**Hand-over after the visit: temperature profiling set for 200 mm wafers**

The customer runs silicon wafers through belt furnaces and has no record of what the wafer itself sees. They want a thermocouple profiling wafer that rides in place of a product wafer, supplied in its own storage case. Volume is 1,000 sets a year.

**In the furnace**
- Handled as a SEMI M1 notched wafer: 200 ±0.2 mm across, 0.725 ±0.02 mm thick, 90° notch 1.0 to 1.25 mm deep.
- Up to 450 °C, in air or nitrogen at atmospheric pressure. Nothing may go in that fouls a silicon line.
- Curtains hang low: nothing more than 3 mm above the wafer's front.
- Reads the middle of the wafer to within 5 °C at steady heat.
- The logger stands 5 m away and has type K screw terminals.
- The lead drags on the belt: allow 10 N along the wafer.

**In storage**
- Shelf space is 250 × 250 mm and 25 mm high per closed case, lead laid aside. Cases are stacked and must not slide off each other.
- The complete set weighs under 300 g.
- Only the outer 6 mm of either wafer face may be touched.
- Operators put the wafer back at up to 100 °C.
- The wafer must be visible with the case shut, kept free of falling dust, and not rattle whichever way up it is carried.
- One gloved thumb opens the case, with less than 15 N. It then stays open by itself.
- Calibration data needs a printed field of 65 × 45 mm on the outside.

**Us:** a mid-sized instrument maker with machining, sheet metal, plastics, printing, ceramic and crystal finishing, wire work and assembly, plus the usual trade suppliers and catalogue parts.

**Design reasoning**

## What the furnace and the shelf ask

The sensor must disturb the wafer little, stay under 3 mm high and survive 450 °C. That leaves only silicon, ceramic, glass and thermocouple alloy on the hot side. The worst mechanical load there is the 10 N drag on the lead.

The case is a separate problem. It holds a 53 g wafer (π × 100² × 0.725 mm³ × 2.33 g/cm³), which weighs 0.52 N, by its edge. The lead stays attached, so it has to leave the shut case.

## Getting the junction to silicon temperature

| Choice | Taken | Alternative and why it loses |
|---|---|---|
| Junction seat | Pocket ground in the front, filled with cement | Bead on the flat face: with 0.1 mm of cement beneath, its centre sits 0.3 mm above the silicon. In the pocket it sits 0.1 mm below the face |
| Conductors | 0.2 mm | 0.5 mm: six times the section to carry heat away, and a bead of about 1 mm, thicker than the wafer |
| Case outline | Octagon, 213 mm across flats | Square: about 37 g more plastic, which uses up the 300 g limit. Round: the hinge's ends would stand 6.6 mm further from the wall |
| Lid | Snap-on hinge and a catch | Loose lid: one more thing to hold beside wafer and lead. One-piece polypropylene with a film hinge: cloudy, and soft at 100 °C |
| Lead storage | Coiled on the lid | Coiled inside: glass braid would lie on the polished front |
| Wafer hold-down | Four elastomer cushions | Ribs moulded in the lid: hard plastic would rub on the polished front, and a worn rib would cost the whole lid |

The pocket is 3 mm across and 0.4 mm deep, leaving 0.325 mm of silicon. The 0.4 mm bead lies 0.1 mm above its floor. Cement keeps the metal off the silicon, with which it would react when hot.

The two cores run bare for about 4 mm inside the cement, some 20 diameters, so the wire next to the bead is close to wafer temperature. They are the lead's own cores, unbroken to the logger, so there is no second junction on the way.

The pocket wall is straight, which is simple to grind. It keys the cement sideways, but only adhesion holds it down.

## Keeping the lead's drag off the bead

A second dab of cement grips the lead 90 mm from the middle. Its foot is 5 × 4 mm with round ends, 16.6 mm², so 10 N gives 0.6 MPa of shear. Pulling 0.8 mm above the face, the lead also tilts the dab, with about 0.75 MPa of tension at the foot's inner edge. I assume 3 MPa of adhesion, to be tested.

Between the dabs lie 80 mm of lead. At 450 °C it outgrows the silicon by about 0.45 mm (80 mm × 430 K × 13 ppm/K). I lay it with a 2 mm sideways bow, which can open to about 4 mm instead of lifting toward the curtains.

Both dabs are 2.2 mm high. The lead is 1.3 mm thick and its top lies 1.45 mm above the face.

## Holding a wafer by its rim

Eight ledges in the base carry the back from a radius of 97 mm outward. The nest is 201 mm across. Above it the fences lean 33° from upright and guide in a wafer laid up to 2 mm aside. The floor is dished, leaving 4.5 mm under the wafer's middle for a finger pressing from below.

The cushions sit at a radius of 97 mm. Their wing tips would reach 0.7 mm below the wafer's front if it were absent, so they still press once the catch's 0.35 mm of play is taken up; what is left after set in heat is to be tested. The lid gives more than the wings. I expect roughly 2 N in all with the case lying flat, to be tested.

The price is a bowed lid: the seam may stand about 1 mm open at the sides. A dust lip 1.7 mm deep reaches down inside the base's rim to cover that.

## Hinge and catch without loose hardware

The base carries 3 mm pins between lugs. The lid's four forks have a 3.2 mm bore behind a 2.7 mm throat and snap on. They open to the rear, so when the cushions push the shut lid up, the pin bears on a solid jaw. The dust lip has 0.3 mm of play, too little for the forks to slide off. Opened by 180°, the lid lies on the bench.

The catch is an arm on the base, 1.3 mm thick and 8 mm wide. Its barb overlaps the lid's sill by 0.85 mm.
- Strain at the root, 8.7 mm below the barb: 1.5 × 1.3 × 0.85 / 8.7² = 2.2 %, which polycarbonate bears repeatedly.
- Thumb force 12.5 mm above the root, with EI = 2,300 × 8 × 1.3³ / 12 = 3,370 N·mm²: 6 × 3,370 × 0.85 / (8.7² × (37.5 − 8.7)) = 8 N. With the thumb as low as the barb it is 3 × 3,370 × 0.85 / 8.7³ = 13 N. Friction on the sill comes on top.

Barb and sill are raked 20°, so a pull on the lid doesn't cam the barb off. The window's back edge stops the arm only after 1.6 mm, where the strain is 2.2 × 1.6 / 0.85 = 4.1 %, too much for repeated use. Before release the arm must grow 1 mm longer, for which there is room below and which also eases the thumb force, and the stop must move in to 1.1 mm; together that gives 2.3 %.

## Letting the lead out, and stacking

The lead leaves 10° away from the middle of a flat, clear of the ledge and cushion there. It lies in a vee in the base's rim, under an 8 mm wide opening in the lid's wall and dust lip. The lid stays closed above it, since a notch open upward would let dust fall in at the wafer's rim. The opening ends 1.75 mm above the seam and the seated lead 0.2 mm below it, so 1.95 mm stays free and nothing pinches. Open downward, it lets the lid lift off the lead and needs no side core.

A ring under the base, 63.8 mm in radius, drops about 1.6 mm into a ring on the lid below with 0.5 mm of play.

## Pieces and how they are made

| Piece | Material | Process | What that asks of the shape |
|---|---|---|---|
| Wafer | Crystal silicon | Sawn from notched crystal, lapped, ground, polished | Rounded edge, straight pocket wall |
| Bond, anchor | Castable refractory ceramic, fine alumina-silica | Put on as paste, dried, baked | Open from above, sloping sides |
| Base | PC | Injection moulded, straight pull | 2 mm walls, draft, barb clear from below |
| Lid | PC | Injection moulded, two side cores for the forks | Fork bores run through along the hinge axis |
| Cushion (4) | TPE, 63 Shore D | Injection moulded | One parting plane along the wings |
| Label | Card (self-adhesive paper) | Die cut | Round corners |

At 2,000 case halves a year, moulding is the fit: pins, forks, catch and ledges come out with the walls. Thermoformed sheet would need pins, forks and catch added. PC is clear and stays stiff at 100 °C, where acrylic and polystyrene soften.

Bought parts are about 6 m of glass-braided type K lead and a 2.5 × 100 mm nylon cable tie.

## Order of assembly

1. Grind the pocket and matt the face under both dabs; wash and dry the wafer.
2. Strip the lead and weld its two cores into one bead.
3. Dip bead and bare cores in cement and dry them. Bed them in the pocket and cover them.
4. Lay the lead along its radius, add the anchor, then dry and bake.
5. Check continuity, polarity and reading.
6. Lay the wafer in the base, with the lead in the vee.
7. Press the cushions into the lid, snap it on upright and shut it.
8. Stick on the label; coil and tie the lead.

## Check against the brief

| Target | Verdict |
|---|---|
| 1,000 a year | Processes suit it; tooling not costed |
| SEMI M1 wafer | Met: 200 mm, 0.725 mm, notch 1.1 mm deep |
| 450 °C, clean | Heat met: all on the hot side are good for 510 °C in air or nitrogen. Cleanliness to be tested; cement and braid are baked out first |
| Under 3 mm above the front | Met cold, 2.2 mm; the hot lead's height to be tested |
| Within 5 °C | To be tested |
| 5 m to the logger, type K | Met, about 6 m with bare ends |
| 10 N drag | To be tested; 0.6 MPa of shear and 0.75 MPa of tension on the anchor's foot |
| 250 × 250 × 25 mm | Met: 213 × 227 × 20.5 mm over hinge and catch |
| Stacks without sliding | Met, with the coil laid aside |
| Under 300 g | Met, 265 g |
| Outer 6 mm only | Met: 5.4 mm on the front with all play one way, 3.5 mm on the back |
| Wafer returned at 100 °C | Met by PC, which softens near 145 °C, and the elastomer; cushion set to be tested |
| Visible when shut | Met round the label and coil, which hide the middle |
| Free of falling dust | Met: the lip covers the seam, and above the lead's opening the closed lid reaches 7 mm out past the wafer's rim |
| No rattle | To be tested |
| Thumb under 15 N, stays open | Force not shown: 8 to 13 N on the catch with the coil laid aside, plus friction to be measured; the arm needs the change above. Staying open met: opens 180° |
| 65 × 45 mm field | Met, 76 × 51 mm |

Weak spots that stay open:
- The anchor is small and resists an upward peel far less than drag, perhaps 5 N. The case must not be carried by its lead; if the buyer can't rule that out, the anchor's foot must grow.
- The catch's closing force climbs with friction between barb and sill, so both need polished tool faces.
- A broken junction means grinding out the cement or scrapping the wafer; whether that suits the buyer has yet to be asked.

design.py (build123d, millimetres) builds the pieces and their assembly, and ends with product, the parts list, where each made piece names the folder of its shop programs. Its other words: bodies: what moves as one, the first standing still; joins: how the copies of a body hold; joints: a tree, each at 0 in the pose drawn; after: joints that move first; holds_by: the pair that keeps a setting, or hand, or load; lifts_off: kept on by its weight, or free to be pulled out; loose: taken away before the rest moves; stops: copies that meet at the end of a range; cables: drawn only; order: each copy with the way it comes from, and how far; show: about six seconds of the product at work; comes_out: pulls right out; along: threaded on before the wire is fixed; in_place: wound, tied or threaded where it sits; limbs: a latch, tab or flap that bends as part of its piece; yearly: how many are made in a year; spec: the ratings, loads, sizes and flows of such a product; turn: leaves its place by turning; harnesses: wires and cables with their ends, holds and runs, cut to length.

FILE: design.py
"""200 mm thermocouple profiling wafer in its hinged case."""
from math import cos, degrees, radians, sin, tan

from build123d import *


# Wafer, SEMI M1 200 mm notched. Origin in the middle of its front; the lead leaves along -x.
WAFER_D, WAFER_T, WAFER_EDGE_R = 200, 0.725, 0.3
NOTCH_DEPTH, NOTCH_R = 1.1, 1  # 90 degree notch, under the lead
POCKET_D, POCKET_DEPTH, POCKET_R = 3, 0.4, 0.1  # takes the junction; its wall is ground straight, with no undercut
BOND_AT, BOND_L, BOND_W = 2.5, 10, 5  # cement over bead, bare cores and the braid's end
ANCHOR_AT, ANCHOR_L, ANCHOR_W = 90, 5, 4
DAB_H, DAB_SLOPE, DAB_R = 2.2, 15, 0.8  # domed dabs, with a level top
LEAD_D, LEAD_Z, LEAD_ANGLE = 1.3, 0.8, 10
LEAD_BOW = 2
JACKET_END, INSULATION_END = 4, 3  # both lie inside the bond
CORE_D, CORE_PITCH, TIP_PITCH = 0.2, 0.6, 0.24  # the lead's own cores, bare for 20 diameters
BEAD_D, BEAD_AT = 0.4, (1, 0, -0.1)  # their weld lies in the pocket, a skin of cement off the silicon

# Case. Origin in the middle of the seam; hinges toward +y, catch toward -y.
CASE_ANGLE, SEAM_Z = -45, 10.5
HALF, CORNER_R, EDGE_R = 106.5, 31.5, 3
WALL, ROOT_R, LAND, DRAFT, SHUT_OFF, PLAY = 2, 0.5, 0.5, 2, 3, 0.25
BASE_DEPTH, LID_DEPTH = 6, 4
CROWN_FOOT_R, CROWN_R, CROWN_H, CROWN_BULGE = 91, 48, 5.5, 0.8
RING_R, RING_W, RING_H, RING_TOP = 65.5, 2.4, 2.5, 10
RING_ARCS, RING_GAP = ((45, 90), (135, 135), (270, 135)), 5  # degrees
RIB_INSET, RIB_W, RIB_H = 5.5, 2.2, 1.5
FOOT_W = 1.5  # corner feet
DISH_H = 2.5  # the dished floor keeps a pressing finger off the wafer's back
STACK_PLAY = 0.5  # a ring under the base stands inside the ring of the lid below
LIP_W, LIP_H, LIP_PLAY = 1.1, 1.7, 0.3  # the dust lip stays inside the base's rim where the cushions bow the lid
LEDGE_W, LEDGE_R = 25, 97
NEST_D, FENCE_W, FENCE_TOP = 201, 2, 1  # wafer pocket 200; its fence slopes like a funnel
SEAT_R, SEAT_W, SEAT_ARC, SEAT_Z = 99.2, 1.4, 30, -2  # ribs under the wafer's edge
BOSS_AT, BOSS_D, BOSS_FOOT, BOSS_TOP = 97, 5, 1.2, 5.4
SOCKET_L, SOCKET_W, SOCKET_DEPTH = 2.8, 1.8, 3  # oblong, so that a cushion can't turn
EXIT_X, EXIT_W, EXIT_TOP = -99, 8, 1.75  # the lid stays closed above the lead, against falling dust
GROOVE_DEPTH, GROOVE_FLARE = 1.5, 60  # a vee in the base's rim locates the lead under the lid's notch
TAB_Y, TAB_T, TAB_R, THUMB_X = 112.5, 1.6, 6, 13
KEEPER_W, KEEPER_R, WINDOW_W = 22, 2.5, 9
HOOK_W, HOOK_Y = 8, 110
HOOK_T, HOOK_DEPTH, HOOK_TRAVEL = 1.3, 8.5, 1.6  # the window's back edge stops the spring short of overstrain
BARB, HOOK_TOP, CATCH_PLAY = 1.1, 6.5, 0.35  # the barb's long ramp is also the pad that a thumb presses
SILL_Z, RAKE = 2.2, 20  # barb and sill slope outward, so that a pull on the lid can't cam the barb off
HINGE_Y, KNUCKLE_R = 111.5, 3
LUG_XS, LUG_W = (16.5, 26, 35.5), 3
PIN_D, FORK_BORE, FORK_THROAT, FORK_MOUTH = 3, 3.2, 2.7, 3.7  # the forks snap over the pins

# Cushion. Origin at the foot of its stem.
WING_SPAN, WING_W, WING_T, WING_PRELOAD = 21, 4, 1.3, 0.7
HUB_W, HUB_T, TIP_W = 4, 1.5, 1.5
STEM_H, STEM_BARBS, STEM_GRIP, STEM_TAPER = 2.7, 3, 0.3, 15  # barbs that crush into the socket

# On the lid
LABEL_L, LABEL_W, LABEL_T, LABEL_R = 76, 51, 0.1, 4
LABEL_AT, LABEL_ANGLE = (-2, 0), -40
COIL_X, COIL_Y, COIL_R = 5, 1, 49.5
STRAY_OUT, STRAY_UP, TAIL_OUT = 8, 1.5, 3  # the last turn and the free end spring away from the rest
TIE_BORE, TIE_W, TIE_T, TIE_HEAD = 5 * LEAD_D, 2.5, 1, 4.6

# Travels. The bench stops the lid at its ring; in the hand it would swing further
COIL_OFF, CATCH_FREE, WAFER_LIFT = 200, 8, 50
LID_OPEN = 180 + round(degrees((SEAM_Z - RING_TOP) / (HINGE_Y + RING_R)), 2)

CORNER_AT = (HALF - CORNER_R) / cos(radians(22.5))
EXIT_Y = (WALL / 2 - HALF) * tan(radians(LEAD_ANGLE))
FORK_XS = [side * (a + b) / 2 for side in (-1, 1) for a, b in zip(LUG_XS, LUG_XS[1:])]
FORK_W = LUG_XS[1] - LUG_XS[0] - LUG_W - 2 * PLAY
BOSSES = PolarLocations(BOSS_AT, 4, 45).locations
BARB_Z = SILL_Z + CATCH_PLAY - (BARB - PLAY) * tan(radians(RAKE))
WAFER_Z = SEAM_Z + SEAT_Z + WAFER_T
TOP_Z = SEAM_Z + LID_DEPTH + CROWN_H
COIL_Z = TOP_Z + LABEL_T + TIE_T + TIE_BORE / 2
ABOVE, BELOW = (Align.CENTER, Align.CENTER, Align.MIN), (Align.CENTER, Align.CENTER, Align.MAX)


def wafer_notch():
    apex = NOTCH_DEPTH + NOTCH_R * (2 ** 0.5 - 1)
    with BuildSketch(mode=Mode.PRIVATE) as notch:
        with Locations((-WAFER_D / 2 - apex, 0)):
            RegularPolygon(2 * apex, 4)
        fillet(notch.vertices().sort_by(Axis.X)[-1], NOTCH_R)
    return notch.sketch


def pocket():
    with BuildPart(mode=Mode.PRIVATE) as room:
        Cylinder(POCKET_D / 2, POCKET_DEPTH, align=BELOW)
        fillet(room.edges().group_by(Axis.Z)[0], POCKET_R)
    return room.part


def make_wafer():
    with BuildPart() as wafer:
        Cylinder(WAFER_D / 2, WAFER_T, align=BELOW)
        fillet(wafer.edges().filter_by(GeomType.CIRCLE), WAFER_EDGE_R)
        extrude(wafer_notch(), -WAFER_T, mode=Mode.SUBTRACT)
        add(pocket(), mode=Mode.SUBTRACT)
    return wafer.part


def dab(length, width):
    """Rounded mound of cement on the wafer's front."""
    with BuildPart(mode=Mode.PRIVATE) as cement:
        with BuildSketch():
            SlotOverall(length, width)
        extrude(amount=DAB_H, taper=DAB_SLOPE)
        fillet(cement.edges().group_by(Axis.Z)[-1], DAB_R)
    return cement.part


def make_bond():
    with BuildPart() as bond:
        add(pocket())
        with Locations((-BOND_AT, 0)):
            add(dab(BOND_L, BOND_W))
        # room of the braid, the two cores and the bead
        with BuildSketch(Plane.YZ.offset(-INSULATION_END)), Locations((0, LEAD_Z)):
            Circle(LEAD_D / 2)
        extrude(amount=-BOND_L, mode=Mode.SUBTRACT)
        for side in (-1, 1):
            start = Vector(-INSULATION_END - CORE_D, side * CORE_PITCH / 2, LEAD_Z)
            run = Vector(BEAD_AT) + (0, side * TIP_PITCH / 2, 0) - start
            with BuildSketch(Plane(start, z_dir=run)):
                Circle(CORE_D / 2)
            extrude(amount=run.length, mode=Mode.SUBTRACT)
        with Locations(BEAD_AT):
            Sphere(BEAD_D / 2, mode=Mode.SUBTRACT)
    return bond.part


def make_anchor():
    with BuildPart() as anchor:
        add(dab(ANCHOR_L, ANCHOR_W))
        with Locations((0, 0, LEAD_Z)):
            Cylinder(LEAD_D / 2, 2 * ANCHOR_L, rotation=(0, 90, 0), mode=Mode.SUBTRACT)
    return anchor.part


def octagon(inset=0):
    """Outline of the case."""
    with BuildSketch(mode=Mode.PRIVATE) as outline:
        RegularPolygon(HALF - inset, 8, major_radius=False, rotation=22.5)
        fillet(outline.vertices(), CORNER_R - inset)
    return outline.sketch


def flank(y):
    """Point in line with the octagon's slanting side, which the tabs and gussets continue."""
    return HALF * 2 ** 0.5 - PLAY - abs(y), y


def pan(depth, inset):
    """Solid form of a case half, rising from the seam."""
    with BuildPart(mode=Mode.PRIVATE) as form:
        extrude(octagon(inset), depth - inset, taper=DRAFT)
        fillet(form.edges().group_by(Axis.Z)[-1], EDGE_R - inset)
    return form.part


def crown(z, height):
    """A case half's shallow dome with its flat middle, standing on z."""
    with BuildPart(mode=Mode.PRIVATE) as dome:
        with BuildSketch(Plane.XZ):
            with BuildLine():
                flat = Polyline((CROWN_FOOT_R, z), (0, z), (0, z + height), (CROWN_R, z + height))
                SagittaArc(flat @ 1, flat @ 0, CROWN_BULGE * height / CROWN_H)
            make_face()
        revolve(axis=Axis.Z)
    return dome.part


def curved_rib(radius, start, arc, width, height):
    with BuildPart(mode=Mode.PRIVATE) as rib:
        with BuildSketch():
            with BuildLine(mode=Mode.PRIVATE):
                middle = CenterArc((0, 0), radius, start, arc)
            SlotArc(middle, width)
        extrude(amount=height, taper=DRAFT)
        fillet(rib.edges().group_by(Axis.Z)[-1], width / 3)
    return rib.part


def blade(section, width):
    """A y-z section, width wide at the seam, with draft on both sides."""
    with BuildPart(mode=Mode.PRIVATE) as body:
        extrude(Plane.YZ * section, width, both=True)
        with BuildSketch():
            Rectangle(width, 3 * HALF)
        extrude(amount=SEAM_Z, both=True, taper=SHUT_OFF, mode=Mode.INTERSECT)
    return body.part


def hook_section():
    """Spring arm that rises through the keeper, barb outward, from a bracket under the base's wall."""
    back, tip = HOOK_T - HOOK_Y, -HOOK_Y - BARB
    lean, root = HOOK_DEPTH * tan(radians(DRAFT / 2)), WALL - HALF
    with BuildSketch(mode=Mode.PRIVATE) as hook:
        Polygon((root - lean, -HOOK_DEPTH), (root, 0), (-HALF, 0), (-HALF - lean, WALL - HOOK_DEPTH),
                (back + lean, WALL - HOOK_DEPTH), (back, BARB_Z), (back - PLAY, HOOK_TOP), (-HOOK_Y, HOOK_TOP),
                (tip, BARB_Z + LAND), (tip, BARB_Z), (-HOOK_Y, BARB_Z + BARB * tan(radians(RAKE))),
                (lean - HOOK_Y, -HOOK_DEPTH), align=None)
        fillet(hook.vertices().group_by(Axis.Y)[-1], ROOT_R)
        fillet(hook.vertices().group_by(Axis.Y)[1], HOOK_T / 2)
        fillet(hook.vertices().group_by(Axis.Y)[0], HOOK_T)
    return hook.sketch


def lead_groove():
    """Seat for the lead in the base's rim."""
    with BuildPart(mode=Mode.PRIVATE) as groove:
        with BuildSketch(Plane.XY.offset(-GROOVE_DEPTH).rotated((0, 0, -CASE_ANGLE))):
            with Locations((WALL / 2 - HALF, EXIT_Y)):
                Rectangle(2 * WALL, LEAD_D, rotation=LEAD_ANGLE)
        extrude(amount=GROOVE_DEPTH, taper=-GROOVE_FLARE)
    return groove.part


def make_base():
    floor, nest = WALL - BASE_DEPTH, NEST_D / 2
    with BuildPart() as ledge:  # seat, and the fence that centres the wafer
        with BuildSketch(Plane.XZ):
            Polygon((LEDGE_R - LAND, floor), (HALF, floor), (HALF, SEAT_Z), (nest + FENCE_W + PLAY, SEAT_Z),
                    (nest + FENCE_W, FENCE_TOP), (nest + FENCE_W - LAND, FENCE_TOP), (nest, SEAT_Z + WAFER_T),
                    (nest, SEAT_Z), (LEDGE_R, SEAT_Z), align=None)
        revolve(axis=Axis.Z)
        with BuildSketch(Plane.XY.offset(floor)):
            Rectangle(HALF - WALL / 2, LEDGE_W, align=(Align.MIN, Align.CENTER))
        extrude(amount=FENCE_TOP - floor, taper=DRAFT, mode=Mode.INTERSECT)
        with BuildSketch(Plane.XZ.rotated((0, 0, -SEAT_ARC / 2))):
            with Locations((SEAT_R, floor)):
                Trapezoid(SEAT_W, SEAT_Z - floor, 90 - DRAFT, align=(Align.CENTER, Align.MIN))
        revolve(axis=Axis.Z, revolution_arc=SEAT_ARC)
    with BuildSketch() as lug:
        with Locations((HINGE_Y, 0)):
            Circle(KNUCKLE_R)
            Rectangle(HINGE_Y - HALF + WALL / 2, KNUCKLE_R, align=Align.MAX)
    with BuildSketch() as brace:
        Polygon((WALL / 2 - HALF, ROOT_R - HOOK_DEPTH), (-LEDGE_R, -BASE_DEPTH), (-LEDGE_R, floor + LAND),
                (WALL / 2 - HALF, floor + LAND), align=None)

    with BuildPart() as base:
        with Locations(Rot(X=180)):
            add([pan(BASE_DEPTH, 0), crown(BASE_DEPTH, DISH_H)])
            add([pan(BASE_DEPTH, WALL), crown(BASE_DEPTH - WALL, DISH_H)], mode=Mode.SUBTRACT)
            with Locations((0, 0, BASE_DEPTH)), PolarLocations(CORNER_AT, 8, 22.5):
                add(curved_rib(CORNER_R - RIB_INSET, -22.5, 45, FOOT_W, SEAM_Z - BASE_DEPTH))
        # stacking ring, just short of the feet
        with BuildSketch(Plane.XZ), Locations((RING_R - RING_W / 2 - STACK_PLAY, PLAY - SEAM_Z)):
            Trapezoid(FOOT_W, SEAM_Z - BASE_DEPTH - WALL / 2, 90 + DRAFT, align=(Align.MAX, Align.MIN))
        revolve(axis=Axis.Z)
        # wafer nest: a ledge at each side, cored from below; tweezers get under the wafer at the corners
        with PolarLocations(0, 8):
            add(ledge.part)
        with BuildSketch(Plane.XY.offset(-BASE_DEPTH)):
            with PolarLocations(LEDGE_R + WALL, 8):
                Rectangle(HALF - LEDGE_R, LEDGE_W - 2 * WALL, align=(Align.MIN, Align.CENTER))
        extrude(amount=BASE_DEPTH + SEAT_Z - TAB_T, taper=DRAFT, mode=Mode.SUBTRACT)
        add(lead_groove(), mode=Mode.SUBTRACT)
        # thumb tabs, hinge gussets and the catch
        with BuildSketch() as tabs:
            Polygon((THUMB_X, -LEDGE_R), (THUMB_X, -TAB_Y), flank(-TAB_Y), flank(-LEDGE_R), align=None)
            fillet(tabs.vertices().group_by(Axis.Y)[0], TAB_R)
            Polygon((LUG_XS[-1], LEDGE_R), flank(LEDGE_R), flank(HINGE_Y + WALL), (LUG_XS[-1], HINGE_Y + WALL), align=None)
            mirror(about=Plane.YZ)
            add(octagon(WALL / 2), mode=Mode.SUBTRACT)
        extrude(amount=-TAB_T)
        add(blade(hook_section(), HOOK_W))
        with GridLocations(HOOK_W / 2, 0, 2, 1):  # braces keep the catch's bracket from curling
            add(blade(brace.sketch, WALL))
        # two hinges: three lugs and a pin each
        for side in (-1, 1):
            with Locations(*[(side * x, 0) for x in LUG_XS]):
                add(blade(lug.sketch, LUG_W))
            with Locations((side * LUG_XS[1], HINGE_Y)):
                Cylinder(PIN_D / 2, LUG_XS[-1] - LUG_XS[0], rotation=(0, 90, 0))
    return base.part


def fork_slot():
    """Bore of a hinge fork, its throat and lead-in. It opens to the rear: the shut lid pulls on a solid jaw."""
    neck, mouth = FORK_THROAT / 2, FORK_MOUTH / 2
    waist = ((FORK_BORE / 2) ** 2 - neck ** 2) ** 0.5
    with BuildSketch(mode=Mode.PRIVATE) as slot:
        with Locations((HINGE_Y, 0)):
            Circle(FORK_BORE / 2)
            Polygon((waist, neck), (waist, -neck), (KNUCKLE_R, -mouth), (KNUCKLE_R, mouth), align=None)
    return slot.sketch


def lead_exit():
    """Notch for the lead in the lid's wall and dust lip, open downward and closed above."""
    with BuildPart(mode=Mode.PRIVATE) as notch:
        with BuildSketch(Plane.XY.offset(-LIP_H).rotated((0, 0, -CASE_ANGLE))):
            with Locations((EXIT_X, EXIT_Y)):
                RectangleRounded(2 * EXIT_W, EXIT_W, 2 * ROOT_R, align=(Align.MAX, Align.CENTER))
        extrude(amount=LIP_H + EXIT_TOP, taper=SHUT_OFF)
    return notch.part


def make_lid():
    ceiling, mid_wall, sill = LID_DEPTH - WALL, LID_DEPTH - WALL / 2, -HOOK_Y - PLAY
    with BuildSketch() as fork:
        with Locations((HINGE_Y, 0)):
            Circle(KNUCKLE_R)
            Rectangle(HINGE_Y - HALF + WALL, WALL, align=(Align.MAX, Align.MIN))
        add(fork_slot(), mode=Mode.SUBTRACT)
        fillet(fork.vertices().group_by(Axis.X)[-1], ROOT_R / 2)
    with BuildPart() as stiffener:
        with BuildSketch(Plane.YZ):
            Polygon((HALF - WALL, 0), (HALF - WALL, ceiling), (LEDGE_R, ceiling), align=None)
        extrude(amount=LIP_W / 2, both=True)
    with BuildPart() as room:
        extrude(Pos(0, 0, -LIP_H) * octagon(WALL + LIP_PLAY + LIP_W), LIP_H + ceiling, taper=DRAFT)
        fillet(room.edges().group_by(Axis.Z)[-1], ROOT_R)
        add(crown(ceiling, CROWN_H))

    with BuildPart() as lid:
        add([pan(LID_DEPTH, 0), crown(LID_DEPTH, CROWN_H)])
        extrude(octagon(WALL + LIP_PLAY), -LIP_H, taper=DRAFT)
        add(room.part, mode=Mode.SUBTRACT)
        # stacking ring in three arcs, and ribs in the six corners away from the hinges
        with Locations((0, 0, RING_TOP - RING_H)):
            for start, arc in RING_ARCS:
                add(curved_rib(RING_R, start + RING_GAP / 2, arc - RING_GAP, RING_W, RING_H))
        with Locations((0, 0, LID_DEPTH)), PolarLocations(CORNER_AT, 6, 157.5, 270):
            add(curved_rib(CORNER_R - RIB_INSET, -22.5, 45, RIB_W, RIB_H))
        # cushion bosses
        with BuildSketch(Plane.XY.offset(mid_wall)) as bosses:
            with Locations(*BOSSES):
                Circle(BOSS_D / 2)
        extrude(amount=BOSS_TOP - mid_wall, taper=DRAFT)
        fillet(lid.edges(Select.LAST).group_by(Axis.Z)[-1], 2 * ROOT_R)
        extrude(bosses.sketch, BOSS_FOOT - mid_wall, taper=DRAFT)
        with BuildSketch(Plane.XY.offset(BOSS_FOOT)):
            with Locations(*BOSSES):
                SlotOverall(SOCKET_L, SOCKET_W)
        extrude(amount=SOCKET_DEPTH, mode=Mode.SUBTRACT)
        # keeper tab with the window for the hook, and the sill that the barb catches on
        with BuildSketch() as keeper:
            with Locations((0, -TAB_Y)):
                Rectangle(KEEPER_W, TAB_Y - HALF + WALL / 2, align=(Align.CENTER, Align.MIN))
            fillet(keeper.vertices().group_by(Axis.Y)[0], KEEPER_R)
            with Locations((0, sill)):
                Rectangle(WINDOW_W, PLAY + HOOK_T + HOOK_TRAVEL, align=(Align.CENTER, Align.MIN), mode=Mode.SUBTRACT)
        extrude(amount=TAB_T)
        with BuildSketch(Plane.YZ):
            Polygon((sill, TAB_T), (sill, SILL_Z), (sill - (SILL_Z - TAB_T) / tan(radians(RAKE)), TAB_T), align=None)
        extrude(amount=WINDOW_W / 2, both=True)
        # hinge forks, each with a stiffener behind it
        with Locations(*[(x, 0) for x in FORK_XS]):
            add(blade(fork.sketch, FORK_W))
            add(stiffener.part)
        add(lead_exit(), mode=Mode.SUBTRACT)
    return lid.part


def make_cushion():
    tip, hub = WING_SPAN / 2, HUB_W / 2
    drop = SEAM_Z + BOSS_FOOT - WAFER_Z + WING_PRELOAD  # free height: the wafer bends the wings back
    with BuildPart() as cushion:
        with BuildSketch(Plane.XZ):
            Polygon((0, 0), (0, -HUB_T), (hub, -HUB_T), (tip - TIP_W, -drop), (tip, -drop),
                    (tip, WING_T - drop), (tip - TIP_W, WING_T - drop), (hub, 0), align=None)
            mirror(about=Plane.YZ)
        extrude(amount=WING_W / 2, both=True)
        for k in range(STEM_BARBS):
            with BuildSketch(Plane.XY.offset(k * STEM_H / STEM_BARBS)):
                SlotOverall(SOCKET_L + STEM_GRIP, SOCKET_W + STEM_GRIP, rotation=90)
            extrude(amount=STEM_H / STEM_BARBS, taper=STEM_TAPER)
    return cushion.part


def make_label():
    with BuildPart() as label:
        with BuildSketch():
            RectangleRounded(LABEL_L, LABEL_W, LABEL_R)
        extrude(amount=LABEL_T)
    return label.part


def make_cable_tie():
    with BuildPart() as tie:
        with Locations((-(TIE_BORE + TIE_T + TIE_HEAD) / 2, 0, TIE_T)):
            Box(TIE_HEAD, TIE_HEAD, TIE_HEAD)
            fillet(tie.edges(), TIE_T)
            Box(TIE_HEAD / 2 + TIE_T, TIE_W, TIE_T, align=(Align.MAX, Align.CENTER, Align.CENTER))  # cut tail
        with BuildSketch(Plane.XZ):
            Circle(TIE_BORE / 2 + TIE_T)
            Circle(TIE_BORE / 2, mode=Mode.SUBTRACT)
        extrude(amount=TIE_W / 2, both=True)
    return tie.part


CASE = Location((0, 0, SEAM_Z), (0, 0, CASE_ANGLE))
WAFER = Location((0, 0, WAFER_Z), (0, 0, LEAD_ANGLE))

if __name__ == "__main__":
    cushion = make_cushion()
    assembly = Compound(children=[
        WAFER * make_wafer(),  # Wafer-1
        WAFER * make_bond(),  # Bond-1
        WAFER * Pos(-ANCHOR_AT, 0) * make_anchor(),  # Anchor-1
        CASE * make_base(),  # Base-1
        CASE * make_lid(),  # Lid-1
        *[CASE * boss * Location((0, 0, BOSS_FOOT), (0, 0, 90)) * cushion for boss in BOSSES],  # Cushion
        Location((*LABEL_AT, TOP_Z), (0, 0, LABEL_ANGLE)) * make_label(),  # Label-1
        Location((COIL_X - COIL_R, COIL_Y, COIL_Z)) * make_cable_tie(),  # Cable tie-1
    ])


def point(frame, x, y, z):
    return list((frame * Pos(x, y, z)).position)


def way(frame, x, y, z):
    return list((frame * Pos(x, y, z)).position - frame.position)


# Where each turn of the lead passes the tie (radius, angle): one in the middle, six round it, twelve round these.
STRANDS = [(0, 0)] + [(ring * LEAD_D, 60 * (k + 1) / ring) for ring in (1, 2) for k in range(6 * ring)]
TURNS = len(STRANDS) - 1
COIL_END = 360 * TURNS + 90


def coil_point(wound):
    """Middle of the lead after so many degrees of coil; the turns fan out away from the tie."""
    turn, angle = divmod(wound, 360)
    this, following = (Vector(r, 0).rotate(Axis.Z, a) for r, a in (STRANDS[turn], STRANDS[min(turn + 1, TURNS)]))
    out, up, _ = this + (following - this) * angle / 360
    fan = sin(radians(angle / 2)) ** 2
    stray = sin(radians(angle)) ** 2 if turn == TURNS - 1 and angle > 180 else 0
    tail = angle / 90 if turn == TURNS else 0
    radius = COIL_R + out * (1 + fan) + stray * STRAY_OUT + tail * TAIL_OUT
    z = COIL_Z + up + stray * STRAY_UP - fan * TIE_T
    return [COIL_X - radius * cos(radians(angle)), COIL_Y - radius * sin(radians(angle)), z]


# The slack loop from the notch in the rim back over the lid to the tie
LOOP = [[-104, -18.3, 10.2], [-109, -19.2, 10.7], [-122, -18, 15],  # out under the closed lid, then up
        [-160, -16, 22], [-190, -28, 21], [-191, -47, 20], [-165, -56, 19],
        [-122, -47, 19], [-96, -25, 23], [-89, 10, 25], [-85, 34, 27], [-68, 40, 28], [-52, 26, 26]]
LOOP_LENGTH = 352
CUSHIONS = [f"Cushion-{k + 1}" for k in range(len(BOSSES))]
SENSOR = ["Wafer-1", "Bond-1", "Anchor-1"]
UP, OUTWARD, HINGE_AXIS = [0, 0, 1], way(WAFER, -1, 0, 0), way(CASE, -1, 0, 0)

product = {
    "name": "Thermocouple profiling wafer, 200 mm, in its case",
    "yearly": 1000,
    "pieces": {
        "Wafer": {"folder": "wafer", "material": "crystal silicon", "finish": "#808090 polished silicon"},
        # bond and anchor are fine alumina-silica cement that expands as silicon does
        "Bond": {"folder": "bond", "material": "castable refractory ceramic", "finish": "#c8b490 ceramic"},
        "Anchor": {"folder": "anchor", "material": "castable refractory ceramic", "finish": "#c8b490 ceramic"},
        "Base": {"folder": "base", "material": "PC", "finish": "clear"},
        "Lid": {"folder": "lid", "material": "PC", "finish": "clear"},
        "Cushion": {"folder": "cushion", "material": "TPE", "finish": "#c4c4d0 plastic"},  # translucent polyester elastomer, 63 Shore D
        "Label": {"folder": "label", "material": "card", "finish": "#ff6a2c paper"},  # self-adhesive paper
        "Cable tie": {"bought": "cable tie 2.5 x 100", "material": "PA6", "finish": "#eeeadc plastic", "grams": 0.2},
    },
    "bodies": {"base": ["Base-1"], "lid": ["Lid-1", "Label-1", *CUSHIONS], "coil": ["Cable tie-1"], "wafer": SENSOR},
    "joins": [
        ["Bond-1", "Wafer-1", "glue"], ["Anchor-1", "Wafer-1", "glue"], ["Label-1", "Lid-1", "glue"],
        *[[name, "Lid-1", "press"] for name in CUSHIONS],
    ],
    "limbs": [{"name": "catch", "of": "Base-1", "axis": HINGE_AXIS, "range": [0, CATCH_FREE],
               "box": [[-HOOK_W, -TAB_Y, WALL - HOOK_DEPTH], [HOOK_W, WALL - HOOK_Y, HOOK_TOP + PLAY]],
               "at": point(CASE, 0, HOOK_T / 2 - HOOK_Y, WALL - HOOK_DEPTH)}],
    "joints": [
        # the tied coil lies on the lid, and a hand takes it off any way it likes
        {"name": "coil", "type": "slide", "on": "base", "moves": "coil", "at": coil_point(0), "axis": [-0.96, 0, 0.28],
         "range": [0, COIL_OFF], "loose": True},
        {"name": "lid", "type": "hinge", "on": "base", "moves": "lid", "at": point(CASE, 0, HINGE_Y, 0), "axis": HINGE_AXIS,
         "range": [0, LID_OPEN], "after": {"coil": COIL_OFF, "catch": CATCH_FREE}, "holds_by": "hand"},
        {"name": "wafer", "type": "slide", "on": "base", "moves": "wafer", "at": [0, 0, WAFER_Z], "axis": UP,
         "range": [0, WAFER_LIFT], "comes_out": True, "lifts_off": True,
         "after": {"coil": COIL_OFF, "catch": CATCH_FREE, "lid": LID_OPEN}},
    ],
    "stops": [{"joint": "lid", "at": 0, "between": ["Lid-1", "Base-1"]},
              {"joint": "wafer", "at": 0, "between": ["Wafer-1", "Base-1"]}],
    "harnesses": [{  # the lead's own cores run unbroken to one welded bead, the only junction: 21 mV at 510 C
        "name": "Thermocouple lead", "after": "Bond-1",  # the bead is welded on the bench and bedded in the wet cement
        "ends": {
            "bead": {"on": "Bond-1", "by": "weld", "at": point(WAFER, *BEAD_AT),
                     "out": way(WAFER, *(Vector(-INSULATION_END, 0, LEAD_Z) - BEAD_AT).normalized())},
            "jacket": {"by": "strip", "body": "wafer", "at": point(WAFER, -JACKET_END, 0, LEAD_Z), "along": OUTWARD},
            "logger": {"by": "open", "body": "coil", "at": coil_point(COIL_END), "out": [-1, 0, 0]},
        },
        "holds": {
            "bond": {"by": "Bond-1", "at": point(WAFER, -(JACKET_END + BOND_AT + BOND_L / 2) / 2, 0, LEAD_Z), "along": OUTWARD},
            "anchor": {"by": "Anchor-1", "at": point(WAFER, -ANCHOR_AT, 0, LEAD_Z), "along": OUTWARD, "after": "Anchor-1"},
            "tie": {"by": "Cable tie-1", "at": coil_point(0), "along": [0, -1, 0], "after": "Cable tie-1"},
        },
        "runs": [
            {"via": ["bead", 0, "jacket"], "dressed": True},
            {"via": ["jacket", 0, "bond", 0, point(WAFER, -(JACKET_END + ANCHOR_AT) / 2, LEAD_BOW, LEAD_Z), "anchor"], "dressed": True},
            ["anchor", LOOP_LENGTH, *LOOP, "tie"],
            {"via": ["tie", 0, *[coil_point(wound) for wound in range(10, COIL_END, 10)], "logger"], "dressed": True},
        ],
        # the cores are KP and KN, about 190 ohms round the loop, and carry microamps
        "wires": [["TC>K+", "bead.1", "jacket.1", "AWG32 yellow glass-insulated", 0.001],
                  ["TC>K-", "bead.1", "jacket.2", "AWG32 red glass-insulated", 0.001]],
        "cables": [{"kind": "2x0.03 orange glass braid type K thermocouple cable", "d": LEAD_D, "from": "jacket", "to": "logger",
                    "cores": [["K+", "1", "1", "yellow", 0.001], ["K-", "2", "2", "red", 0.001]]}],
    }],
    "order": [
        {"put": ["Base-1"]},
        {"group": "sensor", "steps": [{"put": ["Wafer-1"]}, {"put": ["Bond-1"], "in_place": "poured"},
                                      {"put": ["Anchor-1"], "in_place": "poured"}]},
        {"put": ["@sensor"], "from": UP, "travel": 20},
        {"group": "cover", "steps": [{"put": ["Lid-1"]}, {"put": CUSHIONS, "from": [0, 0, -1], "travel": 10}]},
        # the lid stands upright while its forks snap onto the pins, then swings shut
        {"put": ["@cover"], "from": UP, "travel": 20, "turn": {"at": point(CASE, 0, HINGE_Y, 0), "axis": HINGE_AXIS, "angle": 90}},
        {"put": ["Label-1"], "from": UP, "travel": 10},
        {"put": ["Cable tie-1"], "in_place": "tied"},
    ],
    "show": [{"move": {"coil": COIL_OFF}, "seconds": 1.5}, {"move": {"catch": CATCH_FREE}, "seconds": 0.5},
             {"move": {"lid": LID_OPEN}, "seconds": 2}, {"move": {"catch": 0, "wafer": WAFER_LIFT}, "seconds": 2}],
    "spec": {"mates": [["Wafer-1", "wafer 200"], ["Base-1", "wafer pocket 200"]], "wafer": WAFER_D, "grams": 265,
             "wetted": SENSOR, "meets": ["N2", "air"], "range_c": [20, 510]},  # the wafer, out of its case
}
